We need a small two-wheeled robot with origami wheels that fold down and open again on command. It's for university groups studying how robots get about indoors. On open floor they want big wheels, at least 100 mm across, so it rolls over cables and carpet edges. When it reaches a low opening it should shrink and drive through a 50 mm high gap. I'd like five a year, with parts and shop time under 900 euros each and no money tied up in tooling.

Open, it has to fit a case tray 300 mm wide and 180 mm long, and weigh no more than 300 g with batteries. It carries only itself. I want 0.2 m/s on level floor, turns with a radius of half a metre or less, and enough reverse to back out of a gap on the level. Folding should take under 2 seconds with the robot standing on its wheels. Opening again can take 10 seconds. The folding parts should last 5,000 folds. Everything happens indoors, in the dry, at room temperature. The main supply must be an 11.1 V three-cell lithium pack, because that's what the customers' chargers take. The radio is the XBee module they already work with: two rows of ten pins at 2 mm pitch, rows 22 mm apart. Students will swap batteries without tools and should be able to replace worn wheel parts.

We're a small research-equipment firm. In house there's a lathe and mill, a laser cutter, several printers, an electronics bench and people who are good with their hands. Outside we use the usual sheet-metal, moulding, casting, machining and powder-printing suppliers, and catalogue houses for the rest.

# The design

### What the gap and the case demand

The wheels must more than halve in diameter under load. I aim for 110 mm open and about 40 mm folded, so that body and batteries also pass under 50 mm. At 110 mm, 0.2 m/s needs 35 rpm; at the 103 mm to which a cooling wheel may shrink, it needs 37 rpm, and that under load.

At 260 g the robot weighs 2.55 N. If half of that dragged on a tail at a friction of 0.5, the axle would need 1.28 × 0.5 × 0.055 = 0.035 N m. The worst cases are a stalled motor, one wheel carrying everything, and folding while standing.

### One axle, two folding wheels and a tail

| Question | Chosen | Alternative | Why it loses |
|---|---|---|---|
| Variable wheel | Pleated sheet that wraps round a core | Twelve hinged spokes a wheel | Two pins a spoke make 48 joints to fit and adjust |
| Folding force | Shape memory alloy coils | A micro servo turning with each wheel | With its shaft along the axle, it adds 29 mm outboard of bars that end 126 mm from the middle: 2 × 155 = 310 mm wide |
| Steering | Fold one wheel; one motor | A motor and half-axle for each wheel | A second slip ring (45 g) and motor (10 g) bring 260 g to 315 g |
| Opening spring | Four thin strips | One strip of equal stiffness | 0.095 mm thick, so stressed 1.6 times as high |

With radii of 55 and 20 mm on a 200 mm track, the turning radius is 100 × 75/35 = 214 mm without slip. A plate trailing on the floor is the third contact and takes the drive's reaction.

### Pleats that close flat

Each wheel has twelve paper faces, 0.13 mm thick, between creases tangent to a circle of 14.5 mm radius. Six narrow faces rise across the wheel; four wide ones and two leaf faces fall. They take 32.5, 41.25 and 0 degrees of rim. Measured across their outer ends, rising faces add up to 247.0 mm and falling ones to 246.7 mm, so the pleats can shut without skewing.

Glued flaps join the faces. Ten rims carry a 0.5 mm stiffener with a silicone tread; the two leaf faces carry a cross bar with its own tread. The tread tips lie on a 113 mm circle before rounding.

### Coils against leaves

Two coils pull each bar inward and a leaf pack pushes it out. The pack is four strips of 0.06 × 12 mm, rolled backward to 9 mm radius and wrapped onto a drum of 13.5 mm radius: 206 GPa × 0.03 × (1/9 + 1/13.5) = 1,140 MPa, and at most 1,300 MPa where they hug the drum's 10 mm corners. That is 0.8 to 0.9 of the strip's elastic limit. One 0.095 mm strip would see 1,800 MPa and take a set.

The coils are 0.35 mm wire, 2.8 mm outside, 19 turns. Their turns stretch from 6.65 mm closed to about 44.5 mm, a shear strain of 0.35 × 37.9/(π × 19 × 2.45²) = 3.7 %. At 0.85 N the stress is about 150 MPa. Thinner wire would raise it with the inverse cube of the diameter.

Four hot coils give 4 × 0.85 N × 24 mm = 0.082 N m. The leaves need an estimated 0.065 N m when the robot's weight helps. Fully folded, though, a pack pushes out 1.8 N against its two coils' 1.7 N: where no weight helps, the fold isn't shown to close, and stronger coils may be needed. Cold, the coils and the weight take an estimated 1.25 N of a leaf pack's 1.5 N, so the wheel reopens, with little to spare.

### Current to a turning wheel

Four 1.5 ohm coils in series, with about 0.5 ohm of leads, draw 11.1/6.5 = 1.7 A. Each holds about 0.094 g of alloy and needs 5.4 J; at 4.3 W that takes 1.25 s. A full pack gives 1.94 A, only 3 % under the slip ring's 2 A a circuit, with the leads estimated. A hot loop that measures below 12.6/2 = 6.3 ohm needs a series resistor.

One through-bore slip ring serves both wheels by four of its six circuits. Two 0.9 mm leads run to each wheel along a flat of the axle, in a 2.3 mm way through sleeve, collar or sprocket. They end in a plug at the hub. Power and signal leads arch over the body to plugs.

### Drive and axle

The N20 gearmotor has a 210:1 gearbox. With 298:1 it would turn at 40 rpm on 12 V and 37 rpm on 11.1 V, which leaves 0.20 m/s at 103 mm before load slows it. With 210:1 it runs free at 57 rpm on 12 V and 52.5 rpm on 11.1 V. The price is torque: 0.042 N m steadily and 0.155 N m stalled, or 0.143 N m stalled on 11.1 V. The tail's 0.035 N m stays within that and leaves 52.5 × (1 − 0.035/0.143) = 40 rpm, or 0.21 m/s at 103 mm.

The motor drives the axle 1:1 by a 5 mm pitch chain on 14-tooth sprockets 52.3 mm apart.

The axle is a 3 mm square carbon rod, which keys every hub without machining. Its bearings sit 92 mm apart, and the right wheel overhangs by 64 mm. Its outer tread corners stand another 17 mm out. With the full weight there and the stalled chain's 13.8 N, the square, bent across its corners, sees (2.55 × 81 + 13.8 × 14)/3.18 mm³ = 126 MPa, low for carbon. Flanged 7 × 11 × 3 mm bearings leave room for the square and its leads inside a printed sleeve.

### Five a year, no tooling

The cost aim rules out moulds beyond hand moulds for silicone. Flat pieces are laser cut and solid ones printed.

| Pieces | Material | Process and what it asks |
|---|---|---|
| Frame, tail | 4 mm acrylic, 2 mm ABS | Laser cut; small frame holes drilled, some tapped |
| Wheel faces | Card, 0.13 mm | Laser cut, creased over a form |
| Leaf strips | Spring steel | Cut, hooked, rolled, then stress relieved |
| Stiffeners | Phenolic laminate | Laser cut, flat |
| Treads | Silicone | Cured in hand moulds on primed edges |
| Cores, sprockets, collar, cross bars, clamp, bracket, battery holder | PA12 | Powder printed; inserts for set screws |
| Hub plates, bearing blocks, sleeves, rotor bush | Resin | Printed; bearing seats reamed |
| Control board | FR4 | Etched and soldered |

Bought in: axle, bearings, gearmotor, chain, slip ring, coils with eyes, batteries, radio, plugs, hot-surface signs and screws.

### Batteries and board

The 11.1 V pack lies on hook-and-loop tape behind the axle. A 7.4 V pack for the processor snaps into a pocket under the board, so heating coils can't pull the logic supply down. The board has sockets for the radio, a bridge that reverses the motor, and a switch with a heat limit for each wheel.

### Building it and changing a wheel

Slip ring and bearings go onto the axle first, and that shaft is screwed to the frame. Bracket, battery holder, hot-surface signs, sprockets, motor, chain and board follow. Each wheel is glued up on its core, whose pegs place the faces, and slides on from the axle's end between its coil anchors.

To take a wheel off, unplug it, push the inner coils' eyes off their anchor, pull the outer anchor off the axle and loosen one set screw. A coil's axle eye has a 3.4 mm mouth: slid off its anchor, it passes the 3 mm rod sideways, so a coil can be changed with the wheel on, once the leads are off its eyes.

### Check against the brief

| Target | Verdict |
|---|---|
| 50 mm gap | To be tested; with the wheels fully folded, hard parts reach about 43 mm; loose leads arch to about 48 mm and must be kept down, so the manual has students press them down after each battery swap |
| Open wheel at least 100 mm | To be tested; estimated 109 mm standing, 103 to 107 mm if it cools while rolling |
| Cables and carpet edges | To be tested; the torque to climb them without winding up a wheel must be worked out, for heights to be asked of the buyer |
| 300 × 180 mm | Met: 266 mm over the axle, about 158 mm long |
| 300 g | Met: 260 g |
| 0.2 m/s | To be tested; 0.21 m/s calculated on 11.1 V at 103 mm, against the tail's drag |
| Turn radius 0.5 m | To be tested; 214 mm without slip |
| Reverse on the level | To be tested; the tail lifts above an estimated 0.055 N m |
| Fold in 2 s | To be tested; 1.25 s calculated for the heating |
| Open in 10 s | To be tested; about 8 s estimated |
| 5,000 folds | To be tested: coils, leaves and the card's creases, which need a tougher sheet if they tear |
| 11.1 V pack, XBee radio | Met: three cells; two rows of ten pins at 2 mm, 22 mm apart. Open: if the customers' chargers don't take the two-cell pack too, a charger must come with it |
| Batteries without tools | Met: tape, snap fingers and plugs part by hand |
| Replaceable wheel parts | Met for coils and whole wheels; paper, leaves and treads are bonded in and change with the wheel |
| Five a year, under 900 euros | Not costed; parts and shop hours must be priced before release; catalogue drive parts, laser cutting, printing and hand moulds serve it |

These points stay open:

- Nothing latches an open wheel, so a stalled motor can wind it up; its bridge needs a current limit, which isn't in the model yet.
- Staying folded takes current and keeps the coils near 100 °C; I must ask the buyer how long it has to last.
- A full fold is available about twice a minute, and a turn takes one; is that enough for the buyer?
- The coils lose some stroke with use; if the fold then falls short, they need thicker wire.
- The wheel rolls on tread corners, so the robot bobs; the buyer must say if that disturbs the studies.

Burnt fingers I don't accept: the tail carries a hot-surface sign next to each wheel, and the manual tells students to switch off and wait a minute, well beyond the 8 s of opening, before they reach for a wheel. The signs are 25 mm wide; the frame's left edge, with 11 mm free, would take only a much smaller one.

design.py (build123d, millimetres) builds the pieces and their assembly, and ends with product, the parts list, where each made piece names the folder of its shop programs. Its other words: bodies: what moves as one, the first standing still; joins: how the copies of a body hold; joints: a tree, each at 0 in the pose drawn; couples: gears, screws, belts and cables; rolls: how it runs on the floor; springs: their two ends; cables: drawn only; order: each copy with the way it comes from, and how far; show: about six seconds of the product at work; along: threaded on before the wire is fixed; wobbles: wheels off centre; in_place: wound, tied or threaded where it sits; yearly: how many are made in a year; spec: the ratings, loads, sizes and flows of such a product; drives: what moves each axis. Part 1 of 3:

FILE: design.py
"""Origami deformable-wheel robot: two spiral-fold paper wheels on one chain-driven axle, folded by shape memory alloy coils."""

from functools import cache
from math import acos, asin, atan2, cos, degrees, hypot, pi, radians, sin, sqrt, tan
from types import SimpleNamespace

from build123d import *


UP = (Align.CENTER, Align.CENTER, Align.MIN)
DOWN = (Align.CENTER, Align.CENTER, Align.MAX)

# Screws, ISO metric coarse
M16, M2, M3 = 1.6, 2, 3
M16_CLEAR, M2_CLEAR, M3_CLEAR = 1.8, 2.2, 3.2
PITCH = {M16: 0.35, M2: 0.4, M3: 0.5}
LONG_SCREW, SHORT_SCREW = 10, 3
SET_SCREW, ROTOR_SCREW = 4, 8
NYLON_TIP_D, NYLON_TIP_OUT, NYLON_TIP_IN = 1.5, 0.75, 0.8  # M3 set screws bear on the carbon rod with these
INSERT_DS, INSERT_L = {M2: 3, M3: 4}, 3  # heat-set inserts
TAPPING_SCREW, PILOT_D, PILOT_DEPTH, HEAD_ROOM = 10, 1.6, 6.5, 4.4  # thread-forming screws in nylon

# Axle: 3 mm square carbon rod; between slip ring and wheel, its sleeves and hubs have a way for two 0.9 leads along one flat
AXLE, AXLE_L = 3, 266
PRINTED_BORE, SOFT_BORE = 3.25, 2.96  # the soft one is stretched on
WAY_W, WAY_DEPTH, WAY_CORNER = 2.3, 1.25, 0.55
TRACK = 200
LEAD_IN = 0.3

# Wheel: twelve faces between creases that are tangent to the hub and rise to either side in turn
HUB_R = 14.5  # the creases touch this circle where they start, so the corners of the hub lie on it
CORNER_R, CORNER_RISE = 48.5, 16  # outer ends of the creases
TREAD_R = 56.5
# Degrees of rim. A leaf's face stands square to the wheel and takes none. Three narrow faces rise as far as
# two wide ones and a leaf's face fall, so that the pleats close flat and wrap without skewing.
NARROW_SPAN = 32.5
WIDE_SPAN = (180 - 3 * NARROW_SPAN) / 2
PAPER, CREASE_R = 0.13, 0.15  # 120 g/m2
FLAP_W, FLAP_FROM, LEAF_FLAP_FROM, FLAP_SLANT = 3, 5, 8, 1.5
PATCH_W, PATCH_L = 7, 9  # a flap widens under the corner that the robot stands on
RELIEF, RELIEF_TO = 0.7, 21  # the face before a leaf gives way to the leaf's root
TAB_FROM, TAB_SHORT, TAB_R = -1.3, 0.8, 9.5  # root tabs, clamped between core and hub plate
PEG_AT, PEG_D, PEG_L, PEG_HOLE_D, PEG_POCKET_D = (1, -11.3), 1.5, 1.5, 1.8, 2.2  # a peg locates each tab; the plate clears it
WRAP, LAYERS = 106, 0.7  # degrees; the wrap round the core and the layers below is taken as one bend
WHEEL_PHASE = 160  # first crease of the left wheel; the right wheel is one flat of the axle further on

# Rim stiffeners and treads
STIFFENER_W, STIFFENER_T = 8, 0.5
STIFFENER_BACK, STIFFENER_LEAD = 1.4, 2  # its ends stay just clear of the creases
TREAD_W, TREAD_CROWN, TREAD_WALL, TREAD_TIP, TREAD_ROUND = 2.5, 1, 0.6, 1.5, 0.7

# Leaf spring: a stepped pack of one leaf and three helpers, which are rolled backward, stress relieved and sit straight, held by the paper.
# With the paper's own stiffness a pack pushes its pins out almost evenly: 1.5 N at 3 mm from open and 1.8 N folded, at 1,210 MPa.
# It stretches the cold coils and lifts the robot; once the coils are slack, it holds a wheel open against the drive.
LEAF_W, LEAF_T, LEAF_BEND_R = 12, 0.06, 0.4
LEAF_CURL_R, LEAF_CURL_FROM, LEAF_CURL_TO = 9, 3, 34  # radius when free
HELPER_ENDS, HELPER_STRAIGHT = (43, 37, 25), 8  # from the leaf inward; a helper is rolled to so far short of its end
HELPER_WRAPS, HELPER_TIP_R = (87, 74, 49), 5  # degrees; the round ends slide and give the leaf no edge to kink over
LEAF_ROOT, HOOK_L, HOOK_SLOT, LEAF_PLAY = 1.4, 5, 0.5, 0.2  # the roots hook into a slot of the hub, in epoxy
LEAF_PACK_T = (1 + len(HELPER_ENDS)) * LEAF_T

# Cross bar, on the back of the leaf's face. Its back slopes with the folded wheel's outline and has a tread of its own
BAR_AT, BAR_L, BAR_T = 48.4, 42, 2.6  # BAR_AT: the axis of the rim pins
BAR_NOSE, BAR_FRONT, BAR_RIDGE, BAR_EDGE_T = 1.3, 2.6, 0.5, 0.9  # the first three from that axis
BAR_NOSE_L = 5  # a nose at each end carries the pin out past the paper, which spreads as it wraps
BAR_UNDERCUT, BAR_PILOT_D, BAR_LUG = 0.6, 1.2, 1  # lugs keep the leaf square
BAR_TREAD_T, BAR_TREAD_HOLE_D = 0.6, 1.6  # the hole clears the screw's point
# The face's paper runs on as a tongue, which the screw clamps between leaf and bar, and as two flaps up the bar's side; all glued
BAR_FLAP_YS, BAR_FLAP_H = (7, 14.5), 2.2
BAR_SCREW_OFF = 0.6  # the screw stands in the middle of the bar's section, ahead of the pins' axis
LEAF_END, LEAF_SCREW_AT = BAR_AT + BAR_FRONT, BAR_AT + BAR_SCREW_OFF
PIN_D, PIN_L, PIN_HEAD_D, PIN_HEAD_H, PIN_FREE = 1, 8, 2, 0.7, 2.4  # brass nail 1 x 8
PIN_HOLE_D, PIN_HOLE_DEPTH = 1.05, 6.5
PIN_SEAT = BAR_L / 2 + BAR_NOSE_L

# Core and hub plate: together a drum a little wider than the leaves, which wrap onto it
DRUM_R, DRUM_CORNER, DRUM_HALF = 13.5, 10, 7
CORE_HUB_L, CORE_SCREW_Z = 10, -13  # a straight key passes the pleats
HUB_D = 11  # round a set screw, on cores and sprockets
HUB_PLATE_BORE, HUB_SCREW_R, HUB_SCREW_TURN, HUB_SCREW_SUNK, HUB_SCREW_CLEAR = 5, 7.3, 30, 2, 2.4
# The wheel's two leads end in a socket in the drum, so that it comes off with its coils; Molex PicoBlade
WHEEL_SOCKET = SimpleNamespace(r=7.4, turn=310, w=4.25, h=3.2, length=7, wall=0.45, depth=3.5, out=3, pitch=1.25, play=0.2)

# Shape memory alloy coils and their anchors on the axle
# A coil shortens as it warms, so the leaves set its load. It is close wound, and stout and wide enough to bear that load and stroke fold after fold.
COIL_WIRE, COIL_OUTSIDE, COIL_TURNS = 0.35, 2.8, 19
COIL_TAIL, COIL_CURL = 0.7, 0.4  # each end curls in to a straight tail on the axis, which is crimped in its eye
EYE_T, CRIMP_D, CRIMP_L, CRIMP_GRIP = 0.3, 1.6, 1, 0.8
AXLE_EYE_BORE, AXLE_EYE_D, AXLE_EYE_REACH = 6, 7.6, 4  # reach: to the mouth of the crimp
AXLE_EYE_MOUTH = 3.4  # captive on its anchor; slid off that, it passes the axle sideways, so a coil is changed with the wheel on
RIM_EYE_BORE, RIM_EYE_D, RIM_EYE_REACH, RIM_EYE_SLIT = 1.2, 2.4, 1.7, 0.2  # opened with pliers to change a coil
ANCHOR_AT = 28  # from the middle of a wheel: the coils pass outside the paper all through the fold
ANCHOR_NECK_D, ANCHOR_NECK_L, ANCHOR_D, ANCHOR_FLANGE, RETAINER_T = 5.8, 1.8, 7.4, 0.8, 2

# Frame: x forward from the axle, z up from the axle; the chain takes room on the right, so the frame lies a little to the left
BODY_W, BODY_Y = 100, 10
FRAME_T, FRAME_FRONT, FRAME_REAR = 4, -16.5, -70
ARM_W, ARM_TIP = 8, -7.5
NOTCH_BACK, NOTCH_PLAY = -23, 0.5  # room for the slip ring's flange
TAIL_T, TAIL_FRONT, TAIL_REAR = 2, -56, -115
SIGN, SIGN_T, SIGN_BORDER, SIGN_CORNER, SIGN_REAR = 25, 0.1, 1.5, 1.5, -96  # hot-surface signs, on the tail next to each wheel
SIGN_YS = [BODY_Y + side * (BODY_W - SIGN - 6) / 2 for side in (1, -1)]
FRAME_TOP = FRAME_T / 2
BEARING_YS = (BODY_Y - (BODY_W - ARM_W) / 2, BODY_Y + (BODY_W - ARM_W) / 2)

# Bearing blocks, with flanged bearings MF117 (7 x 11 x 3)
BEARING_BORE, BEARING_D, BEARING_W, BEARING_FLANGE_D, BEARING_FLANGE_T = 7, 11, 3, 12.2, 0.6
BEARING_INNER_D, BEARING_OUTER_BORE, BEARING_CHAMFER = 8.2, 8.3, 0.15
BLOCK, BLOCK_T, BLOCK_CORNER, BLOCK_SEAT_D = 14, 4, 3, 10.98
LUG_BACK, LUG_W, LUG_T, LUG_SCREW_XS = -22, 6, 6, (-11, -18.5)
SLEEVE_D, SLEEVE_L, SLEEVE_FLANGE_D, SLEEVE_FLANGE_L = 6.85, 4, 8, 1  # bonded into the inner ring
# Collar and axle sprocket close the stack from outside: sleeve's flange, inner ring, outer ring's flange, block
BEARING_OUT = BLOCK_T / 2 + BEARING_FLANGE_T  # from the middle of the block
COLLAR, COLLAR_L, COLLAR_CORNER, COLLAR_NOSE_L = 11, 7, 2.5, 1
COLLAR_SCREW_Z, COLLAR_NOTCH_L = COLLAR_NOSE_L + COLLAR_L / 2, 5  # the leads leave by the notch

# Slip ring, through-bore 12.7, six circuits
RING_Y, RING_D, RING_L = 0, 31, 22  # RING_Y: back of the flange
RING_FLANGE_D, RING_FLANGE_T, RING_SLOT_R, RING_SLOT_W, RING_SLOT_ANGLE = 43, 2, 18.5, 2.4, 128
RING_FLAT, RING_FLAT_ANGLE = 17, -99  # filed on the flange to clear the floor on folded wheels
ROTOR_D, ROTOR_BORE, ROTOR_RECESS, ROTOR_HUB_D, ROTOR_HUB_L = 22, 12.7, 0.5, 19, 6
LABEL_FROM, LABEL_TO, LABEL_ARC, LABEL_T = 4, 18, (20, 125), 0.1
BUSH_D, BUSH_L = 12.6, 14
BRACKET_T, BRACKET_BACK, BRACKET_BACK_H, BRACKET_BOSS_D, BRACKET_SCREW_XS, BRACKET_SCREW_Y = 7, -28, 12, 7, (-25, -19.5), 4
# The ring rides on the axle alone; a loose peg in its flange's slot keeps the stator from turning
BRACKET_GAP, RING_PEG_D, RING_PEG_L = NOTCH_PLAY, 1.8, 3.5
WRAP_FROM = 7  # sleeve over the left wheel's leads
WRAP_PROFILE = ((3.5, 0), (3.9, 14), (3.9, 26), (3.2, 44))

# Gearmotor N20 and chain
MOTOR_W, MOTOR_H, MOTOR_GEARS, MOTOR_CAN = 12, 10, 9, 15
MOTOR_SHAFT_D, MOTOR_SHAFT_FLAT, MOTOR_SHAFT_L, MOTOR_BOSS_D, MOTOR_BOSS_H = 3, 2.5, 10, 4, 0.8
MOTOR_SCREWS, MOTOR_PLATE_T, MOTOR_PLAY = 9, 1.5, 0.2  # the N20's two M1.6 threads in its front plate
MOTOR_Y = BODY_Y - BODY_W / 2  # front of the gearbox, over the frame's right edge
CHAIN_PITCH, CHAIN_LINKS, TEETH, CHAIN_SLACK = 5, 35, 14, 0.2  # pitch and tooth counts
CHAIN_Y, CHAIN_INSIDE, CHAIN_PLATE_T, CHAIN_PLATE_H, CHAIN_RUNG_D = -50, 4, 0.8, 3.4, 2.4
PITCH_R = CHAIN_PITCH / 2 / sin(pi / TEETH)
CENTRES = (CHAIN_LINKS - TEETH) / 2 * CHAIN_PITCH - CHAIN_SLACK
MOTOR_Z = FRAME_TOP + MOTOR_PLAY + MOTOR_H / 2
MOTOR_X = -sqrt(CENTRES**2 - MOTOR_Z**2)
TOOTH_W, TOOTH_H, TOOTH_PLAY, TOOTH_FLANK = 3.4, 1.4, 0.1, 30  # flanks open as in ISO 606, so that a rung swings clear of the tip
SPROCKET_HOLE_D, SPROCKET_HOLE_R, SPROCKET_HOLES = 2.5, 7.2, 4
MOTOR_HUB_L, SHAFT_PLAY = 5, 0.25
MOTOR_SCREW_Z, SPROCKET_SCREW_Z = -TOOTH_W / 2 - 2, -TOOTH_W / 2 - 4
CLAMP_L, CLAMP_BASE, CLAMP_TOP, CLAMP_ROOF, CLAMP_WINDOW = 25, 26, 15, 2.5, 6  # the gears show in the window
CLAMP_WALL, CLAMP_LIP = 1.5, 3  # the motor is screwed to this wall, whose lip lies along the frame's edge
CLAMP_SCREWS = ((-8.6, 15), (8.6, 5), (8.6, 21))  # from the middle of the gearbox's front

# Control board on four posts
BOARD_X, BOARD_Y, BOARD_L, BOARD_W, BOARD_T, BOARD_CORNER = -49, 24.5, 41, 51, 1.6, 2
POST_DX, POST_DY, POST_AF, POST_L, TOP_POST_L, POST_STUD, POST_THREAD = 34, 43, 4, 14, 8, 5, 5.5
HOLDER_T = 1.2  # floor, walls and roof of the battery holder, which is clamped under the posts
BOARD_Z = FRAME_TOP + HOLDER_T + POST_L
POSTS = [(sx * POST_DX / 2, sy * POST_DY / 2) for sx in (-1, 1) for sy in (-1, 1)]
# Places on the board, from its middle
RADIO_AT, RADIO_W, RADIO_L, RADIO_T, RADIO_NOSE = (6.5, 0.5), 24.4, 27.6, 0.8, (6, 6.5)  # XBee outline
RADIO_ROWS, RADIO_PITCH, RADIO_PINS, RADIO_TAIL = 22, 2, 10, 11.5  # XBee socket: two rows of ten at 2 mm
SOCKET_W, SOCKET_H, RADIO_SPACER, RADIO_PIN, RADIO_PIN_L = 2, 4.3, 1.5, 0.5, 3
ANTENNA_D, ANTENNA_H, ANTENNA_AT = 7, 2, (-3, -11)
PORT_AT, PORT_PITCH, PORT_PINS, PORT_H, PORT_CONTACT_D = (0, 15.5), 2.54, 10, 3, 1.7
LOAD_PLUG_AT, LOGIC_PLUG_AT = (-4, -21), (-14, -2)
POWER_PADS = ((-18, -11), (-18, -15))  # plus and minus of the power lead
PH = SimpleNamespace(pitch=2, ways=6, rim=3.9, width=4.5, height=6, plug=8)  # JST PH
XH = SimpleNamespace(pitch=2.5, ways=2, rim=4.9, width=5.75, height=7, plug=9.8)  # JST XH
HEADER_WALL, HEADER_FLOOR, PLUG_HOLE, PLUG_GRIP = 0.6, 1.5, 1.4, 0.03

# The power pack lies in a cradle on hook-and-loop tape; the processor's pack slides from the rear into a pocket under the board
PACK_X, PACK_Y, PACK_W, PACK_L, PACK_H, PACK_EDGE, PACK_END = -18.5, 36.5, 17, 55, 19, 5, 1  # the left rim pins reach in to y = 71
PACK_FOOT, PAD_W, PAD_L, PAD_T = 2, 13, 48, 2  # both halves of the tape, mated
PACK_Z = FRAME_TOP + HOLDER_T + PAD_T
PACK_PLAY, CRADLE_BACK_H, CRADLE_KERB_H = 0.3, 12, 4.5  # the pack leans on the back, as the body stands nose up
CELL_X, CELL_L, CELL_W, CELL_H, CELL_EDGE, CELL_SWELL = -54, 38, 30, 10.5, 2, 1  # two cells 503035
FINGER_L, FINGER_H, FINGER_T, FINGER_SLIT, BARB, FOOT_D = 16, 8, 2, 0.8, 0.9, 6
# The plugs hang in the leads
INLINE_W, INLINE_H, INLINE_SOCKET_L, INLINE_PLUG_L, INLINE_OUT = 8, 6.5, 11, 8, 4
FRONT_INLINE_AT, REAR_INLINE_AT = (-20, -9, FRAME_TOP + INLINE_H / 2), (-64, -7.5, FRAME_TOP)
BALANCE_W, BALANCE_T, BALANCE_H, BALANCE_AT = 10.5, 4, 7.5, (-28, -7, 14)


def face_sizes(span, side):
    """One face, flat about z = 0, x outward along its middle. side: the side of the wheel (+1 right) to which its trailing crease rises."""
    half, reach = radians(span / 2), sqrt(CORNER_R**2 - HUB_R**2)
    across = reach * sin(half)
    face = SimpleNamespace(span=span, side=side, step=HUB_R * sin(half), chord=HUB_R * cos(half), run=reach * cos(half))
    face.width, face.lean = hypot(CORNER_RISE, across), degrees(atan2(across, CORNER_RISE))
    face.end = sqrt(TREAD_R**2 - (face.chord + across + TREAD_TIP * sin(radians(face.lean))) ** 2)
    face.rim, face.slope, face.flare = face.end - TREAD_W, face.width / face.run, atan2(face.width, face.run)
    crease, middle = Vector(reach, 0, CORNER_RISE).normalized(), Vector(cos(half), side * sin(half), 0)
    face.inward = middle - crease * middle.dot(crease)
    return face


NARROW, WIDE, LEAFY = face_sizes(NARROW_SPAN, 1), face_sizes(WIDE_SPAN, -1), face_sizes(0, -1)
LEAFY.rim = LEAFY.run
FACES = 2 * [NARROW, WIDE, NARROW, WIDE, NARROW, LEAFY]  # clockwise, seen from the right


def trailing(face, x, back=0.0):
    """The point at x on a face's trailing crease, or on a line that far inside it."""
    return x, face.slope * (x - face.step) - back / cos(face.flare)


def leading(face, x, back=0.0):
    """The same on its leading crease."""
    return x, -face.slope * (x + face.step) + back / cos(face.flare)


def on_crease(crease, face, along, back=0.0):
    """The point so far along a crease from the hub, and so far inside it."""
    root = face.step if crease is trailing else -face.step
    return crease(face, root + along * cos(face.flare) + back * sin(face.flare), back)


def rim_along(face, back=0.0):
    """How far along the trailing crease a face's rim lies."""
    return (face.rim - face.step - back * sin(face.flare)) / cos(face.flare)


def fold(start, end, angle, radius, leg, holes=()):
    """A bend at an edge. Its leg's corners and peg holes are given along that edge (negative: from its end) and out from the bend."""
    along = (Vector(end) - Vector(start)).normalized()
    lay = lambda u, v: tuple(Vector(end if u < 0 else start) + along * u + along.cross(Axis.Z.direction) * v)[:2]
    return SimpleNamespace(angle=angle, radius=radius, leg=[start, *[lay(*p) for p in leg], end], holes=[lay(*p) for p in holes])


def flat_pattern(side, outline, folds, thickness):
    """Outline and folds, anticlockwise on either side of the wheel."""
    flip = lambda points: [(x, y * side) for x, y in points][::side]
    for bend in folds:
        bend.leg, bend.holes = flip(bend.leg), flip(bend.holes)
    return SimpleNamespace(outline=flip(outline), folds=folds, thickness=thickness)


def flaps(face):
    """The fold along a face's trailing crease, on a leaf's face also along its leading one, and how far inside the creases they start."""
    between = face.inward.get_angle((WIDE if face is NARROW else NARROW).inward)
    back = PAPER / sin(radians(between)) + (CREASE_R + PAPER / 2) / tan(radians(between / 2))
    patch = [(back, PATCH_W - back), (PATCH_L, PATCH_W - back), (PATCH_L + FLAP_SLANT, FLAP_W)]
    rim, tip = (NARROW, [(FLAP_SLANT, FLAP_W)]) if face is NARROW else (WIDE, patch)
    trail = [on_crease(trailing, face, along, back) for along in (rim_along(rim, FLAP_SLANT), RELIEF_TO + RELIEF if face is LEAFY else FLAP_FROM)]
    folds = [fold(*trail, between - 180, CREASE_R, [*tip, (-FLAP_W, FLAP_W)])]
    if face is LEAFY:
        lead = [on_crease(leading, face, along, back) for along in (LEAF_FLAP_FROM, rim_along(NARROW, FLAP_SLANT))]
        folds.insert(0, fold(*lead, 180 - between, CREASE_R, [(FLAP_W, FLAP_W), (-FLAP_SLANT, FLAP_W)]))
    return back, folds


def face_pattern(face, relieved=False):
    """A paper face with its flaps; narrow and wide ones have a root tab. A relieved face takes the flaps of both its neighbours."""
    back, folds = (0.0, []) if relieved else flaps(face)
    corner, heel = leading(face, face.run - face.step, back if face is LEAFY else 0), trailing(face, face.rim, back)
    if face is LEAFY:
        root, edge, (near, far) = LEAF_FLAP_FROM / 2, BAR_AT - BAR_NOSE - PAPER - CREASE_R, BAR_FLAP_YS
        tongue = [(edge, -LEAF_W / 2), (LEAF_END, -LEAF_W / 2), (LEAF_END, LEAF_W / 2), (edge, LEAF_W / 2)]
        folds += [fold((edge, y), (edge, y + far - near), 90, CREASE_R, [(0, BAR_FLAP_H), (far - near, BAR_FLAP_H)]) for y in (-far, near)]
        rim = [corner, (edge, -far), *tongue, (edge, far), heel]
        return flat_pattern(face.side, [leading(face, root, back), *rim, trailing(face, root, back)], folds, PAPER)
    angle, tab_to = 90 - face.lean, face.step - TAB_SHORT
    y = -(CREASE_R + PAPER / 2) * tan(radians(angle / 2))
    tab_l, peg = face.chord + y - TAB_R, (tab_to - PEG_AT[0], face.chord + y + PEG_AT[1])
    folds.append(fold((tab_to, y), (TAB_FROM, y), -angle, CREASE_R, [(0, tab_l), (tab_to - TAB_FROM, tab_l)], [peg]))
    start = [leading(face, TAB_FROM)]
    if relieved:
        start = [leading(face, TAB_FROM, RELIEF), on_crease(leading, face, RELIEF_TO, RELIEF), on_crease(leading, face, RELIEF_TO + RELIEF)]
    root = (face.step + (y + back / cos(face.flare)) / face.slope, y)
    return flat_pattern(face.side, [*start, corner, (face.rim, corner[1]), heel, root, (TAB_FROM, y)], folds, PAPER)


def leaf_pattern(end, radius):
    """A strip of even width, with a hook at its root."""
    outline = [(LEAF_ROOT, -LEAF_W / 2), (end, -LEAF_W / 2), (end, LEAF_W / 2), (LEAF_ROOT, LEAF_W / 2)]
    return flat_pattern(1, outline, [fold(outline[-1], outline[0], -90, radius, [(0, HOOK_L), (LEAF_W, HOOK_L)])], LEAF_T)


# The leaf lies on the inner side of its face, and each helper is nested in the strip before it
LEAF, *HELPERS = (leaf_pattern(end, LEAF_BEND_R + LEAF_PACK_T - (n + 1) * LEAF_T) for n, end in enumerate((LEAF_END, *HELPER_ENDS)))


def stiffener_outline(face):
    outer = face.end - TREAD_CROWN
    inner, lead = outer - STIFFENER_W, STIFFENER_LEAD - face.width
    points = [(inner, lead), (outer, lead), trailing(face, outer, STIFFENER_BACK), trailing(face, inner, STIFFENER_BACK)]
    return flat_pattern(face.side, points, [], STIFFENER_T).outline


def folded_sheet(pattern):
    """The flat part of a pattern, with a bend and a leg at each fold."""
    half = pattern.thickness / 2
    with BuildPart() as sheet:
        with BuildSketch():
            Polygon(*pattern.outline, align=None)
        extrude(amount=half, both=True)
        for bend in pattern.folds:
            start, end, way = Vector(bend.leg[0]), Vector(bend.leg[-1]), 1 if bend.angle > 0 else -1
            hinge = Plane(start + (0, 0, way * (bend.radius + half)), z_dir=(start - end) * way)
            with BuildSketch(Plane((start + end) / 2, x_dir=end - start, z_dir=(end - start).cross(Axis.Z.direction))):
                Rectangle((end - start).length, pattern.thickness)
            revolve(axis=Axis(hinge.origin, hinge.z_dir), revolution_arc=abs(bend.angle))
            with BuildSketch(Plane(hinge.location * Rot(0, 0, abs(bend.angle)) * hinge.location.inverse())):
                Polygon(*bend.leg, align=None)
                for centre in bend.holes:
                    with Locations(centre):
                        Circle(PEG_HOLE_D / 2, mode=Mode.SUBTRACT)
            extrude(amount=half, both=True)
    return sheet.part


@cache
def keyed_bore(square=PRINTED_BORE, way=True):
    """The square for the axle, with the way for two leads toward +y."""
    with BuildSketch() as bore:
        Rectangle(square, square)
        if way:
            RectangleRounded(WAY_W, AXLE / 2 + WAY_DEPTH, WAY_CORNER, align=(Align.CENTER, Align.MIN))
    return bore.sketch


@cache
def keyed_hole(length, way=True):
    """The keyed bore from z = 0, with a lead-in at both ends."""
    with BuildPart() as hole:
        extrude(keyed_bore(way=way), amount=length)
        for plane in (Plane.XY, Plane((0, 0, length), z_dir=(0, 0, -1), x_dir=(1, 0, 0))):
            with BuildSketch(plane):
                Rectangle(PRINTED_BORE + 2 * LEAD_IN, PRINTED_BORE + 2 * LEAD_IN)
            extrude(amount=LEAD_IN, taper=45)
    return hole.part


def side_hole(z, d, length, start=0.0):
    """A hole outward along +x, for a set screw."""
    return Solid.make_cylinder(d / 2, length, Plane((start, 0, z), z_dir=(1, 0, 0)))


def insert_hole(z, surface, size=M3):
    """The seat of a heat-set insert in a face at x = surface, and the way on to the axis."""
    return [side_hole(z, INSERT_DS[size], INSERT_L + 0.1, surface - INSERT_L), side_hole(z, M3_CLEAR if size == M3 else M2_CLEAR, surface)]


def face_turn(k):
    """The turn about the axle that brings +x along the middle of face k; the leaves lie along x."""
    middle = lambda i: sum(face.span for face in FACES[:i]) + FACES[i].span / 2
    return Rot(0, 0, middle(FACES.index(LEAFY)) - middle(k))


# ---- Wheel


def make_narrow_face():
    return folded_sheet(face_pattern(NARROW))


def make_relieved_face():
    return folded_sheet(face_pattern(NARROW, relieved=True))


def make_wide_face():
    return folded_sheet(face_pattern(WIDE))


def make_leaf_face():
    with BuildPart() as face:
        add(folded_sheet(face_pattern(LEAFY)))
        with Locations((LEAF_SCREW_AT, 0)):
            Hole(M16_CLEAR / 2)
    return face.part


def make_leaf_spring():
    with BuildPart() as leaf:
        add(folded_sheet(LEAF))
        with Locations((LEAF_SCREW_AT, 0)):
            Hole(M16_CLEAR / 2)
    return leaf.part


def helper_leaf(n):
    with BuildPart() as leaf:
        add(folded_sheet(HELPERS[n]))
        fillet(leaf.edges().filter_by(Axis.Z).group_by(Axis.X)[-1], HELPER_TIP_R)
    return leaf.part


def make_helper_leaf():
    return helper_leaf(0)


def make_middle_helper_leaf():
    return helper_leaf(1)


def make_short_helper_leaf():
    return helper_leaf(2)


def stiffener(face):
    with BuildPart() as strip:
        with BuildSketch():
            Polygon(*stiffener_outline(face), align=None)
        extrude(amount=STIFFENER_T)
    return strip.part


def make_narrow_stiffener():
    return stiffener(NARROW)


def make_wide_stiffener():
    return stiffener(WIDE)


def tread(face):
    """A silicone bead, cured round the edge of its stiffener; it runs out in a tip at the leading corner."""
    tip, heel = -face.width - TREAD_TIP, trailing(face, face.end - TREAD_CROWN, STIFFENER_BACK)[1] + TREAD_WALL
    with BuildPart() as bead:
        with Locations((face.end - TREAD_W / 2, face.side * (tip + heel) / 2, STIFFENER_T / 2)):
            Box(TREAD_W, heel - tip, STIFFENER_T + 2 * TREAD_WALL)
        fillet(bead.edges() - bead.faces().sort_by(Axis.X)[0].edges(), TREAD_ROUND)
        add(stiffener(face), mode=Mode.SUBTRACT)
    return bead.part


def make_narrow_tread():
    return tread(NARROW)


def make_wide_tread():
    return tread(WIDE)


BAR_BACK = [(BAR_FRONT, BAR_EDGE_T - BAR_T / 2), (BAR_RIDGE, BAR_T / 2), (-BAR_NOSE, BAR_T / 2)]


def along_bar(section):
    """A section about the pins' axis, as long as the bar with its noses, and cut back to the noses' width there."""
    with BuildPart() as strip:
        with BuildSketch(Plane.XZ):
            Polygon(*section, align=None)
        extrude(amount=PIN_SEAT, both=True)
        with BuildSketch():
            Polygon((BAR_FRONT + BAR_T, BAR_L / 2 - BAR_T), (BAR_FRONT + BAR_T, PIN_SEAT), (BAR_NOSE, PIN_SEAT), (BAR_NOSE, BAR_L / 2 + BAR_FRONT - BAR_NOSE), align=None)
            mirror(about=Plane.XZ)
        extrude(amount=BAR_T, both=True, mode=Mode.SUBTRACT)
    return strip.part


def bar_body():
    with BuildPart() as bar:  # the next stiffener wraps under its undercut
        add(along_bar([*BAR_BACK, (-BAR_NOSE, BAR_UNDERCUT - BAR_T / 2), (BAR_UNDERCUT - BAR_NOSE, -BAR_T / 2), (BAR_FRONT, -BAR_T / 2)]))
        with Locations((BAR_FRONT, 0, -BAR_T / 2)):
            with GridLocations(0, LEAF_W + LEAF_PLAY + BAR_LUG, 1, 2):
                Box(BAR_FRONT, BAR_LUG, BAR_LUG, align=(Align.MAX, Align.CENTER, Align.MAX))
    return bar.part


def make_cross_bar():
    with BuildPart() as bar:
        add(bar_body())
        with Locations((BAR_SCREW_OFF, 0)):
            Hole(BAR_PILOT_D / 2)
        for end in (-1, 1):
            with Locations(Plane((0, end * PIN_SEAT, 0), z_dir=(0, end, 0))):
                Hole(PIN_HOLE_D / 2, PIN_HOLE_DEPTH)
    return bar.part


def make_bar_tread():
    """A skin of silicone, cured on the bar's back; it runs out over the noses, on which a folded wheel leans in a turn."""
    slope = atan2(BAR_T - BAR_EDGE_T, BAR_FRONT - BAR_RIDGE)
    edge, ridge, heel = BAR_BACK
    crown = [
        (heel[0] + BAR_TREAD_T / 2, heel[1] + BAR_TREAD_T),
        (ridge[0] + BAR_TREAD_T * tan(slope / 2), ridge[1] + BAR_TREAD_T),
        (edge[0], edge[1] + BAR_TREAD_T / cos(slope)),
    ]
    with BuildPart() as skin:
        add(along_bar([*crown[::-1], heel, ridge, edge]))
        with Locations((BAR_SCREW_OFF, 0)):
            Hole(BAR_TREAD_HOLE_D / 2)
    return skin.part


def make_rim_pin():
    with BuildPart() as pin:
        Cylinder(PIN_HEAD_D / 2, PIN_HEAD_H, align=UP)
        fillet(pin.edges().sort_by(Axis.Z)[-1], 0.6)
        Cylinder(PIN_D / 2, PIN_L, align=DOWN)
    return pin.part


PEGS = [face_turn(k) * Pos(*PEG_AT) for k, face in enumerate(FACES) if face is not LEAFY]
HUB_SCREW_PLACES = PolarLocations(HUB_SCREW_R, 2, HUB_SCREW_TURN).locations
SOCKET_PLACE = Rot(0, 0, WHEEL_SOCKET.turn) * Pos(WHEEL_SOCKET.r, 0)


def drum_half(side):
    """The half of the drum on one side of the paper tabs, with the slots for the leaves and the pocket for the socket."""
    hook = (LEAF_ROOT - LEAF_BEND_R - LEAF_PACK_T, PAPER / 2 + LEAF_PACK_T + LEAF_BEND_R + HOOK_L + LEAF_PLAY - HUB_R)
    with BuildPart() as half:
        with BuildSketch(Plane.XY.offset(side * PAPER / 2)) as outline:
            RegularPolygon(DRUM_R, len(FACES), rotation=180 / len(FACES))
            fillet(outline.vertices(), DRUM_CORNER)
            with Locations(SOCKET_PLACE):
                Rectangle(WHEEL_SOCKET.h + WHEEL_SOCKET.play, WHEEL_SOCKET.w + WHEEL_SOCKET.play, mode=Mode.SUBTRACT)
        extrude(amount=side * (DRUM_HALF - PAPER / 2))
        with PolarLocations(0, 2):
            with Locations(hook):
                Box(HOOK_SLOT, DRUM_R, LEAF_W + LEAF_PLAY, align=(Align.MIN, Align.MAX, Align.CENTER), mode=Mode.SUBTRACT)
    return half.part


def make_wheel_core():
    with BuildPart() as core:
        add(drum_half(-1))
        with Locations(*[peg * Pos(0, 0, -PAPER / 2) for peg in PEGS]):
            Cylinder(PEG_D / 2, PEG_L, align=UP)
        chamfer(core.edges().group_by(Axis.Z)[-1], LEAD_IN)
        with Locations(*HUB_SCREW_PLACES):
            Hole(PILOT_D / 2)
        with Locations((0, 0, -DRUM_HALF)):
            Cylinder(HUB_D / 2, CORE_HUB_L, align=DOWN)
        with Locations((0, 0, -DRUM_HALF - CORE_HUB_L)):
            add(keyed_hole(DRUM_HALF + CORE_HUB_L - PAPER / 2, way=False), mode=Mode.SUBTRACT)
        add(insert_hole(CORE_SCREW_Z, HUB_D / 2), mode=Mode.SUBTRACT)
    return core.part


def make_hub_plate():
    with BuildPart() as plate:
        add(drum_half(1))
        Hole(HUB_PLATE_BORE / 2)
        with Locations(*PEGS):
            Cylinder(PEG_POCKET_D / 2, PEG_L + LEAD_IN, align=UP, mode=Mode.SUBTRACT)
        with Locations(*[place * Pos(0, 0, DRUM_HALF) for place in HUB_SCREW_PLACES]):
            CounterBoreHole(HUB_SCREW_CLEAR / 2, HEAD_ROOM / 2, HUB_SCREW_SUNK)
    return plate.part


def make_wheel_socket():
    size = WHEEL_SOCKET
    with BuildPart() as socket:
        Box(size.h, size.w, size.length, align=DOWN)
        Box(size.h - 2 * size.wall, size.w - 2 * size.wall, size.depth, align=DOWN, mode=Mode.SUBTRACT)
        with Locations((0, 0, -size.length)):
            with GridLocations(0, size.pitch, 1, 2):
                Box(1, 1, 2, align=UP, mode=Mode.SUBTRACT)
    return socket.part


def make_wheel_plug():
    size = WHEEL_SOCKET
    with BuildPart() as housing:
        Box(size.h - 2 * size.wall + PLUG_GRIP, size.w - 2 * size.wall + PLUG_GRIP, size.depth, align=DOWN)
        Box(size.h - size.wall, size.w, size.out, align=UP)
        with Locations((0, 0, size.out)):
            with GridLocations(0, size.pitch, 1, 2):
                Box(1, 1, 2, align=DOWN, mode=Mode.SUBTRACT)
    return housing.part


ANCHOR_L = ANCHOR_FLANGE + 2 * ANCHOR_NECK_L


def make_anchor_sleeve():
    with BuildPart() as sleeve:
        Cylinder(ANCHOR_NECK_D / 2, ANCHOR_L, align=UP)
        with Locations((0, 0, ANCHOR_L / 2)):
            Cylinder(ANCHOR_D / 2, ANCHOR_FLANGE)
        extrude(keyed_bore(way=False), amount=ANCHOR_L, mode=Mode.SUBTRACT)
    return sleeve.part


def make_retainer():
    with BuildPart() as ring:  # a slice of 3 x 7 silicone tube, in the shape that it takes on the axle
        with BuildSketch():
            Circle(ANCHOR_D / 2)
            add(keyed_bore(SOFT_BORE, way=False), mode=Mode.SUBTRACT)
        extrude(amount=RETAINER_T)
    return ring.part


def crimp_eye(bore, outside, reach, mouth):
    """A ring about z, open toward -y, with a crimp barrel toward +x."""
    with BuildPart() as eye:
        with BuildSketch():
            Circle(outside / 2)
            Circle(bore / 2, mode=Mode.SUBTRACT)
            Rectangle(mouth, outside, align=(Align.CENTER, Align.MAX), mode=Mode.SUBTRACT)
        extrude(amount=EYE_T / 2, both=True)
        with Locations(Plane.YZ.offset(reach)):
            Cylinder(CRIMP_D / 2, CRIMP_L, align=DOWN)
            Hole(COIL_WIRE / 2, CRIMP_GRIP)
        Hole(bore / 2)
    return eye.part


def make_axle_eye():
    return crimp_eye(AXLE_EYE_BORE, AXLE_EYE_D, AXLE_EYE_REACH, AXLE_EYE_MOUTH)


def make_rim_eye():
    return crimp_eye(RIM_EYE_BORE, RIM_EYE_D, RIM_EYE_REACH, RIM_EYE_SLIT)


def coil(length):
    """Stretched to this length over its tails."""
    radius, end = (COIL_OUTSIDE - COIL_WIRE) / 2, COIL_TAIL + COIL_CURL
    with BuildPart() as spring:
        with BuildLine():
            turns = Helix((length - 2 * end) / COIL_TURNS, length - 2 * end, radius, (0, 0, end))
            for at_end, way in ((0, -1), (1, 1)):
                last, tip = turns @ at_end, Vector(0, 0, at_end * length)
                tail = Line(tip - (0, 0, way * COIL_TAIL), tip)
                Spline(last, last + Vector(-0.6, 0.7 * way) * radius, tail @ 0, tangents=((turns % at_end) * way, tail % 0))
        with BuildSketch():
            Circle(COIL_WIRE / 2)
        sweep()
    return spring.part


# ---- Axle and bearings


def make_axle():
    with BuildPart() as rod:
        Box(AXLE, AXLE, AXLE_L)
        chamfer(rod.edges().filter_by(Axis.Z, reverse=True), LEAD_IN)
    return rod.part


def make_bearing_block():
    with BuildPart() as block:
        with BuildSketch():
            RectangleRounded(BLOCK, BLOCK, BLOCK_CORNER)
        extrude(amount=BLOCK_T / 2, both=True)
        with Locations((-BEARING_D / 2 - 0.5, -FRAME_TOP)):
            Box(-LUG_BACK - BEARING_D / 2 - 0.5, LUG_T, BLOCK_T, align=(Align.MAX, Align.MAX, Align.CENTER))
        with Locations((ARM_TIP, -FRAME_TOP)):
            Box(ARM_TIP - LUG_BACK, LUG_T, LUG_W, align=(Align.MAX, Align.MAX, Align.CENTER))
        Hole(BLOCK_SEAT_D / 2)
        chamfer(block.edges().filter_by(GeomType.CIRCLE).filter_by(lambda e: abs(e.radius - BLOCK_SEAT_D / 2) < 0.01), LEAD_IN)
        with Locations(*[Plane((x, -FRAME_TOP, 0), z_dir=(0, 1, 0)) for x in LUG_SCREW_XS]):
            Hole(M2_CLEAR / 2, LUG_T)
    return block.part


def make_bearing_outer_ring():
    with BuildPart() as ring:
        Cylinder(BEARING_D / 2, BEARING_W, align=UP)
        with Locations((0, 0, BEARING_W)):
            Cylinder(BEARING_FLANGE_D / 2, BEARING_FLANGE_T, align=DOWN)
        Hole(BEARING_OUTER_BORE / 2)
    return ring.part


def make_bearing_inner_ring():
    with BuildPart() as ring:
        Cylinder(BEARING_INNER_D / 2, BEARING_W, align=UP)
        Hole(BEARING_BORE / 2)
        chamfer(ring.edges().filter_by(GeomType.CIRCLE).group_by(SortBy.RADIUS)[0], BEARING_CHAMFER)
    return ring.part


def make_bearing_sleeve():
    with BuildPart() as sleeve:
        Cylinder(SLEEVE_D / 2, SLEEVE_L, align=UP)
        Cylinder(SLEEVE_FLANGE_D / 2, SLEEVE_FLANGE_L, align=DOWN)
        chamfer(sleeve.edges().sort_by(Axis.Z)[-1], LEAD_IN)
        with Locations((0, 0, -SLEEVE_FLANGE_L)):
            add(keyed_hole(SLEEVE_L + SLEEVE_FLANGE_L), mode=Mode.SUBTRACT)
    return sleeve.part


def make_collar():
    length = COLLAR_NOSE_L + COLLAR_L
    with BuildPart() as collar:
        Cylinder(SLEEVE_FLANGE_D / 2, COLLAR_NOSE_L, align=UP)
        with BuildSketch(Plane.XY.offset(COLLAR_NOSE_L)):
            RectangleRounded(COLLAR, COLLAR, COLLAR_CORNER)
        extrude(amount=COLLAR_L)
        add(keyed_hole(length), mode=Mode.SUBTRACT)
        with Locations((0, 0, length)):
            Box(WAY_W, COLLAR, COLLAR_NOTCH_L, align=(Align.CENTER, Align.MIN, Align.MAX), mode=Mode.SUBTRACT)
        add(insert_hole(COLLAR_SCREW_Z, COLLAR / 2), mode=Mode.SUBTRACT)
    return collar.part


def make_slip_ring_stator():
    with BuildPart() as stator:
        with BuildSketch():
            Circle(RING_FLANGE_D / 2)
            with PolarLocations(RING_SLOT_R + 2.5, 2, RING_SLOT_ANGLE):
                SlotCenterToCenter(5, RING_SLOT_W, mode=Mode.SUBTRACT)
            with PolarLocations(RING_FLAT, 1, RING_FLAT_ANGLE):
                Rectangle(5, RING_FLANGE_D, align=(Align.MIN, Align.CENTER), mode=Mode.SUBTRACT)
        extrude(amount=RING_FLANGE_T)
        Cylinder(RING_D / 2, RING_L, align=UP)
        chamfer(stator.edges().sort_by(Axis.Z)[-1], 0.5)
        Hole(ROTOR_D / 2 + 0.05)
    return stator.part


def make_slip_ring_rotor():
    with BuildPart() as rotor:
        Cylinder(ROTOR_D / 2, RING_L - ROTOR_RECESS, align=UP)
        Cylinder(ROTOR_HUB_D / 2, ROTOR_HUB_L, align=DOWN)
        Hole(ROTOR_BORE / 2)
        add(side_hole(-ROTOR_HUB_L / 2, M3, ROTOR_D), mode=Mode.SUBTRACT)
    return rotor.part


def make_slip_ring_label():
    with BuildPart() as label:
        with BuildSketch(Plane.XZ.rotated((0, 0, LABEL_ARC[0]))):
            with Locations((RING_D / 2, LABEL_FROM)):
                Rectangle(LABEL_T, LABEL_TO - LABEL_FROM, align=(Align.MIN, Align.MIN))
        revolve(revolution_arc=LABEL_ARC[1] - LABEL_ARC[0])
    return label.part


def make_rotor_bush():
    with BuildPart() as bush:
        Cylinder(BUSH_D / 2, BUSH_L, align=UP)
        chamfer(bush.edges().filter_by(GeomType.CIRCLE), 0.5)
        add(keyed_hole(BUSH_L), mode=Mode.SUBTRACT)
        add(side_hole(BUSH_L - ROTOR_HUB_L / 2, M3_CLEAR, BUSH_D), mode=Mode.SUBTRACT)
    return bush.part


RING_PEG = (RING_SLOT_R * cos(radians(RING_SLOT_ANGLE)), RING_SLOT_R * sin(radians(RING_SLOT_ANGLE)))


def make_ring_bracket():
    with BuildPart() as bracket:
        with BuildSketch(Plane.XZ):
            with BuildLine():
                CenterArc(RING_PEG, BRACKET_BOSS_D / 2, -90, 180)
                Polyline((BRACKET_BACK, FRAME_TOP + BRACKET_BACK_H), (BRACKET_BACK, FRAME_TOP), (FRAME_FRONT, FRAME_TOP))
                Line((BRACKET_BACK + BRACKET_BOSS_D, RING_PEG[1] + BRACKET_BOSS_D / 2), (FRAME_FRONT, FRAME_TOP))
            make_hull()
        extrude(amount=BRACKET_T, dir=(0, 1, 0))
        with Locations(Plane.XZ * Pos(*RING_PEG)):
            Cylinder(RING_PEG_D / 2, RING_PEG_L, align=UP)
        chamfer(bracket.edges().sort_by(Axis.Y)[0], LEAD_IN)
        with Locations(*[Plane((x, BRACKET_SCREW_Y - BRACKET_GAP, FRAME_TOP), z_dir=(0, 0, -1)) for x in BRACKET_SCREW_XS]):
            Hole(PILOT_D / 2, PILOT_DEPTH)
    return bracket.part


def make_lead_sleeve():
    with BuildPart() as sleeve:
        with BuildSketch(Plane.XZ):
            with BuildLine():
                Spline(*WRAP_PROFILE)
                Polyline(WRAP_PROFILE[0], (0, 0), (0, WRAP_PROFILE[-1][1]), WRAP_PROFILE[-1])
            make_face()
        revolve()
        extrude(keyed_bore(AXLE + 0.1), amount=WRAP_PROFILE[-1][1], mode=Mode.SUBTRACT)
    return sleeve.part


# ---- Drive


def make_gearmotor():
    with BuildPart() as motor:
        with BuildSketch(Plane.XY.offset(-MOTOR_GEARS)):
            Circle(MOTOR_W / 2)
            Rectangle(MOTOR_W + 1, MOTOR_H, mode=Mode.INTERSECT)
        extrude(amount=-MOTOR_CAN)
        with Locations((0, 0, -MOTOR_GEARS - MOTOR_CAN)):
            Cylinder(2.5, 1, align=DOWN)  # rear bearing
            with GridLocations(8, 0, 2, 1):
                Box(0.4, 1.8, 3, align=DOWN)  # terminals
    return motor.part

def make_gearbox():
    with BuildPart() as box:
        Box(MOTOR_W, MOTOR_H, MOTOR_PLATE_T, align=DOWN)
        with Locations((0, 0, -MOTOR_GEARS)):
            Box(MOTOR_W, MOTOR_H, 1, align=UP)
            with Locations((MOTOR_W / 2 - 1.1, 1.1 - MOTOR_H / 2), (1.1 - MOTOR_W / 2, MOTOR_H / 2 - 1.1)):
                Cylinder(1, MOTOR_GEARS, align=UP)  # posts between the plates
            with Locations((-1.8, -1.8), (2.2, 2)):
                Cylinder(2.7, 4, align=UP)  # middle gears
        Cylinder(MOTOR_BOSS_D / 2, MOTOR_BOSS_H, align=UP)
        Cylinder(MOTOR_SHAFT_D / 2 + 0.03, 4, mode=Mode.SUBTRACT)
        with GridLocations(MOTOR_SCREWS, 0, 2, 1):
            Cylinder(M16 / 2, 4, mode=Mode.SUBTRACT)
    return box.part


def make_gearmotor_shaft():
    with BuildPart() as shaft:
        with BuildSketch(Plane.XY.offset(-4.5)):
            Circle(3.3)
            with PolarLocations(3.5, 22):
                Rectangle(0.9, 0.5)  # teeth of the last gear
        extrude(amount=2.8)
        with Locations((0, 0, MOTOR_SHAFT_L)):
            Cylinder(MOTOR_SHAFT_D / 2, MOTOR_SHAFT_L + 2, align=DOWN)
        with Locations((MOTOR_SHAFT_FLAT - MOTOR_SHAFT_D / 2, 0, MOTOR_BOSS_H + 0.2)):
            Box(MOTOR_SHAFT_D, MOTOR_SHAFT_D, MOTOR_SHAFT_L, align=(Align.MIN, Align.CENTER, Align.MIN), mode=Mode.SUBTRACT)
    return shaft.part


def make_motor_clamp():
    """It stands on z = 0, with the front of the gearbox at y = 0."""
    axis, height, width = MOTOR_Z - FRAME_TOP, MOTOR_H + MOTOR_PLAY + CLAMP_ROOF, MOTOR_W + 2 * MOTOR_PLAY
    with BuildPart() as clamp:
        with BuildSketch(Plane.XZ.offset(CLAMP_WALL)) as section:
            Polygon((-CLAMP_BASE / 2, 0), (CLAMP_BASE / 2, 0), (CLAMP_TOP / 2, height), (-CLAMP_TOP / 2, height), align=None)
            fillet(section.vertices().group_by(Axis.Y)[-1], 2)
        extrude(amount=-CLAMP_WALL - CLAMP_L)
        Box(CLAMP_BASE, CLAMP_WALL, CLAMP_LIP, align=(Align.CENTER, Align.MAX, Align.MAX))
        Box(width, CLAMP_L, 2 * axis, align=(Align.CENTER, Align.MIN, Align.MIN), mode=Mode.SUBTRACT)
        with Locations((0, CLAMP_WINDOW, axis + MOTOR_H / 2 - MOTOR_PLATE_T)):
            Box(CLAMP_BASE, CLAMP_WINDOW + CLAMP_WALL, height, align=(Align.CENTER, Align.MAX, Align.MIN), mode=Mode.SUBTRACT)
        with Locations(Plane.XZ * Pos(0, axis, CLAMP_WALL)):
            Hole((MOTOR_BOSS_D + MOTOR_PLAY) / 2, CLAMP_WALL)
            with GridLocations(MOTOR_SCREWS, 0, 2, 1):
                Hole(M16_CLEAR / 2, CLAMP_WALL)
        with Locations(*[Plane((x, y, 0), z_dir=(0, 0, -1)) for x, y in CLAMP_SCREWS]):
            Hole(PILOT_D / 2, PILOT_DEPTH)
    return clamp.part


def sprocket(hub_length):
    """Teeth about z = 0, with the hub toward -z."""
    seat, flank = CHAIN_RUNG_D / 2 + TOOTH_PLAY, radians(TOOTH_FLANK)
    touch = (-seat * sin(flank), seat * cos(flank))
    out = (touch[0] + 2 * TOOTH_H * cos(flank), touch[1] + 2 * TOOTH_H * sin(flank))
    with BuildPart() as wheel:
        with BuildSketch():
            Circle(PITCH_R + TOOTH_H)
            with PolarLocations(PITCH_R, TEETH):
                Circle(seat, mode=Mode.SUBTRACT)
                Polygon((touch[0], -touch[1]), (out[0], -out[1]), out, touch, align=None, mode=Mode.SUBTRACT)
            with PolarLocations(SPROCKET_HOLE_R, SPROCKET_HOLES, 45):
                Circle(SPROCKET_HOLE_D / 2, mode=Mode.SUBTRACT)
        extrude(amount=TOOTH_W / 2, both=True)
        with Locations((0, 0, -TOOTH_W / 2)):
            Cylinder(HUB_D / 2, hub_length, align=DOWN)
    return wheel.part


AXLE_HUB_L = BEARING_YS[0] - BEARING_OUT - SLEEVE_FLANGE_L - CHAIN_Y - TOOTH_W / 2


def make_motor_sprocket():
    bore = MOTOR_SHAFT_D + SHAFT_PLAY
    with BuildPart() as wheel:
        add(sprocket(MOTOR_HUB_L))
        add(insert_hole(MOTOR_SCREW_Z, HUB_D / 2, M2), mode=Mode.SUBTRACT)
        with BuildSketch():  # D bore for the N20's shaft
            Circle(bore / 2)
            with Locations((MOTOR_SHAFT_FLAT + SHAFT_PLAY - bore / 2, 0)):
                Rectangle(bore, bore, align=(Align.MIN, Align.CENTER), mode=Mode.SUBTRACT)
        extrude(amount=MOTOR_SHAFT_L, both=True, mode=Mode.SUBTRACT)
    return wheel.part


def make_axle_sprocket():
    with BuildPart() as wheel:  # hub
        add(sprocket(AXLE_HUB_L))
        add(insert_hole(SPROCKET_SCREW_Z, HUB_D / 2), mode=Mode.SUBTRACT)
        with Locations((0, 0, -TOOTH_W / 2 - AXLE_HUB_L)):
            add(keyed_hole(TOOTH_W + AXLE_HUB_L), mode=Mode.SUBTRACT)
    return wheel.part


def chain_rung(s):
    """The rung s pitches along the loop; the axle is at the origin and the motor on +x."""
    half, (turn, s) = TEETH / 2, divmod(s % CHAIN_LINKS, CHAIN_LINKS / 2)
    if s < half:
        angle = pi / 2 + pi * s / half
        x, y = PITCH_R * cos(angle), PITCH_R * sin(angle)
    else:
        x, y = CENTRES * (s - half) / (CHAIN_LINKS / 2 - half), -PITCH_R
    return Vector(CENTRES - x, -y) if turn else Vector(x, y)


def make_chain():
    rungs = [chain_rung(CHAIN_START + k) for k in range(CHAIN_LINKS)]
    with BuildPart() as chain:
        with Locations(*rungs):
            Cylinder(CHAIN_RUNG_D / 2, CHAIN_INSIDE + 4 * CHAIN_PLATE_T + 0.4)
        for side in (-1, 1):
            for layer in (0, 1):
                with BuildSketch(Plane.XY.offset(side * (CHAIN_INSIDE / 2 + layer * CHAIN_PLATE_T))):
                    for k, (a, b) in enumerate(zip(rungs, rungs[1:] + rungs[:1])):
                        if k % 2 == layer:
                            SlotCenterPoint((a + b) / 2, b, CHAIN_PLATE_H - 0.2 * layer)
                extrude(amount=side * CHAIN_PLATE_T)
    return chain.part


# ---- Frame

POST_HOLES = [(BOARD_X + x, BOARD_Y + y) for x, y in POSTS]
LUG_HOLES = [(x, y) for y in BEARING_YS for x in LUG_SCREW_XS]
BRACKET_HOLES = [(x, RING_Y + BRACKET_SCREW_Y) for x in BRACKET_SCREW_XS]
CLAMP_HOLES = [(MOTOR_X + x, MOTOR_Y + y) for x, y in CLAMP_SCREWS]
RIGHT_EDGE, LEFT_EDGE = BODY_Y - BODY_W / 2, BODY_Y + BODY_W / 2
NOTCH_YS = (RING_Y - RING_FLANGE_T - NOTCH_PLAY, RING_Y + NOTCH_PLAY)
FRAME_OUTLINE = [
    (FRAME_REAR, RIGHT_EDGE), (ARM_TIP, RIGHT_EDGE), (ARM_TIP, RIGHT_EDGE + ARM_W), (FRAME_FRONT, RIGHT_EDGE + ARM_W),
    (FRAME_FRONT, NOTCH_YS[0]), (NOTCH_BACK, NOTCH_YS[0]), (NOTCH_BACK, NOTCH_YS[1]), (FRAME_FRONT, NOTCH_YS[1]),
    (FRAME_FRONT, LEFT_EDGE - ARM_W), (ARM_TIP, LEFT_EDGE - ARM_W), (ARM_TIP, LEFT_EDGE), (FRAME_REAR, LEFT_EDGE),
]
GAP_BACK, GAP_YS = CLAMP_HOLES[0][0] - HEAD_ROOM, [CLAMP_HOLES[0][1] + side * HEAD_ROOM for side in (-1, 1)]  # round the motor's rear screw
TAIL_OUTLINE = [
    (TAIL_REAR, RIGHT_EDGE), (TAIL_FRONT, RIGHT_EDGE), (TAIL_FRONT, GAP_YS[0]), (GAP_BACK, GAP_YS[0]),
    (GAP_BACK, GAP_YS[1]), (TAIL_FRONT, GAP_YS[1]), (TAIL_FRONT, LEFT_EDGE), (TAIL_REAR, LEFT_EDGE),
]
PLATE_CORNER = 1


def make_frame_plate():
    with BuildPart() as plate:
        with BuildSketch() as outline:
            Polygon(*FRAME_OUTLINE, align=None)
            fillet(outline.vertices(), PLATE_CORNER)
            with Locations(*POST_HOLES, *BRACKET_HOLES, *CLAMP_HOLES):
                Circle(M2_CLEAR / 2, mode=Mode.SUBTRACT)
            with Locations(*LUG_HOLES):
                Circle(M2 / 2, mode=Mode.SUBTRACT)
        extrude(amount=FRAME_T)
    return plate.part


def make_tail_plate():
    with BuildPart() as plate:
        with BuildSketch() as outline:
            Polygon(*TAIL_OUTLINE, align=None)
            fillet(outline.vertices(), PLATE_CORNER)
            with Locations(*POST_HOLES[:2]):
                Circle(M2_CLEAR / 2, mode=Mode.SUBTRACT)
        extrude(amount=TAIL_T)
    return plate.part


def sign_triangle(inside=0.0):
    """The outline of a warning sign, or one that far inside it, from the middle of its base."""
    half = SIGN / 2 - sqrt(3) * inside
    with BuildSketch() as triangle:
        Polygon((-half, inside), (half, inside), (0, inside + sqrt(3) * half), align=None)
        fillet(triangle.vertices(), SIGN_CORNER)
    return triangle.sketch


def make_warning_sign():
    with BuildPart() as sign:
        with BuildSketch():
            add(sign_triangle())
        extrude(amount=SIGN_T)
    return sign.part


def make_warning_sign_field():
    """The yellow; the black below it shows as border and symbol, three waves over a bar."""
    wave = [(sin(pi * n / 5) / 2, n / 2) for n in range(11)]
    with BuildPart() as field:
        with BuildSketch():
            add(sign_triangle(SIGN_BORDER))
            with Locations((0, 4.5)):
                Rectangle(10, 1, mode=Mode.SUBTRACT)
            with Locations((-2.8, 6), (0, 6), (2.8, 6)):
                Polygon(*[(x + 0.5, y) for x, y in wave], *[(x - 0.5, y) for x, y in wave[::-1]], align=None, mode=Mode.SUBTRACT)
        extrude(amount=SIGN_T)
    return field.part


# ---- Electrics


def make_post():
    with BuildPart() as post:
        with BuildSketch():
            RegularPolygon(POST_AF / 2, 6, major_radius=False, rotation=30)
            Circle(M2 / 2, mode=Mode.SUBTRACT)
        extrude(amount=POST_L)
    return post.part


def make_top_post():
    with BuildPart() as post:
        with BuildSketch():
            RegularPolygon(POST_AF / 2, 6, major_radius=False, rotation=30)
        extrude(amount=TOP_POST_L)
        Cylinder(M2 / 2, POST_STUD, align=DOWN)
        with Locations((0, 0, TOP_POST_L)):
            Hole(M2 / 2, POST_THREAD)
    return post.part


def make_control_board():
    with BuildPart() as board:
        with BuildSketch():
            RectangleRounded(BOARD_L, BOARD_W, BOARD_CORNER)
            with Locations(*POSTS):
                Circle(M2_CLEAR / 2, mode=Mode.SUBTRACT)
        extrude(amount=BOARD_T)
    return board.part


def make_radio_socket():
    with BuildPart() as socket:
        Box(SOCKET_W, RADIO_PINS * RADIO_PITCH, SOCKET_H, align=UP)
        with Locations((0, 0, SOCKET_H)):
            with GridLocations(0, RADIO_PITCH, 1, RADIO_PINS):
                Box(RADIO_PIN - PLUG_GRIP, RADIO_PIN - PLUG_GRIP, RADIO_PIN_L + 0.5, align=DOWN, mode=Mode.SUBTRACT)
    return socket.part


def make_radio_module():
    nose, half = RADIO_TAIL - RADIO_L, RADIO_W / 2
    with BuildPart() as radio:
        with BuildSketch(Plane.XY.offset(RADIO_SPACER)):
            shoulder = nose + RADIO_NOSE[1]
            Polygon((-half, RADIO_TAIL), (-half, shoulder), (-RADIO_NOSE[0], nose), (RADIO_NOSE[0], nose), (half, shoulder), (half, RADIO_TAIL), align=None)
        extrude(amount=RADIO_T)
        with GridLocations(RADIO_ROWS, 0, 2, 1):
            Box(SOCKET_W, RADIO_PINS * RADIO_PITCH - 1, RADIO_SPACER, align=UP)
        with Locations((0, 0, -RADIO_PIN_L)):
            with GridLocations(RADIO_ROWS, RADIO_PITCH, 2, RADIO_PINS):
                Box(RADIO_PIN, RADIO_PIN, RADIO_PIN_L + RADIO_SPACER + RADIO_T + 0.5, align=UP)
        Box(RADIO_ROWS - 2 * SOCKET_W, RADIO_PINS * RADIO_PITCH, RADIO_SPACER, align=UP)  # shield can
    return radio.part


def make_radio_antenna():
    with BuildPart() as antenna:
        Cylinder(ANTENNA_D / 2, ANTENNA_H, align=UP)
        fillet(antenna.edges().sort_by(Axis.Z)[-1], ANTENNA_H * 0.75)
    return antenna.part


def make_port_strip():
    with BuildPart() as strip:
        Box(PORT_PINS * PORT_PITCH, PORT_PITCH, PORT_H, align=UP)
        with GridLocations(PORT_PITCH, 0, PORT_PINS, 1):
            Hole((PORT_CONTACT_D - PLUG_GRIP) / 2)
    return strip.part


def make_port_contact():
    with BuildPart() as contact:
        Cylinder(PORT_CONTACT_D / 2, PORT_H + 0.2, align=UP)
        with Locations((0, 0, PORT_H + 0.2)):
            Hole(0.3, PORT_H - 0.5)
    return contact.part


def header(kind):
    length = (kind.ways - 1) * kind.pitch + kind.rim
    with BuildPart() as shell:
        Box(length, kind.width, kind.height, align=UP)
        with Locations((0, 0, HEADER_FLOOR)):
            Box(length - 2 * HEADER_WALL, kind.width - 2 * HEADER_WALL, kind.height, align=UP, mode=Mode.SUBTRACT)
            with Locations((0, -kind.width / 2, 1.5)):
                Box(kind.pitch, 3 * HEADER_WALL, kind.height, align=UP, mode=Mode.SUBTRACT)  # keyway
    return shell.part
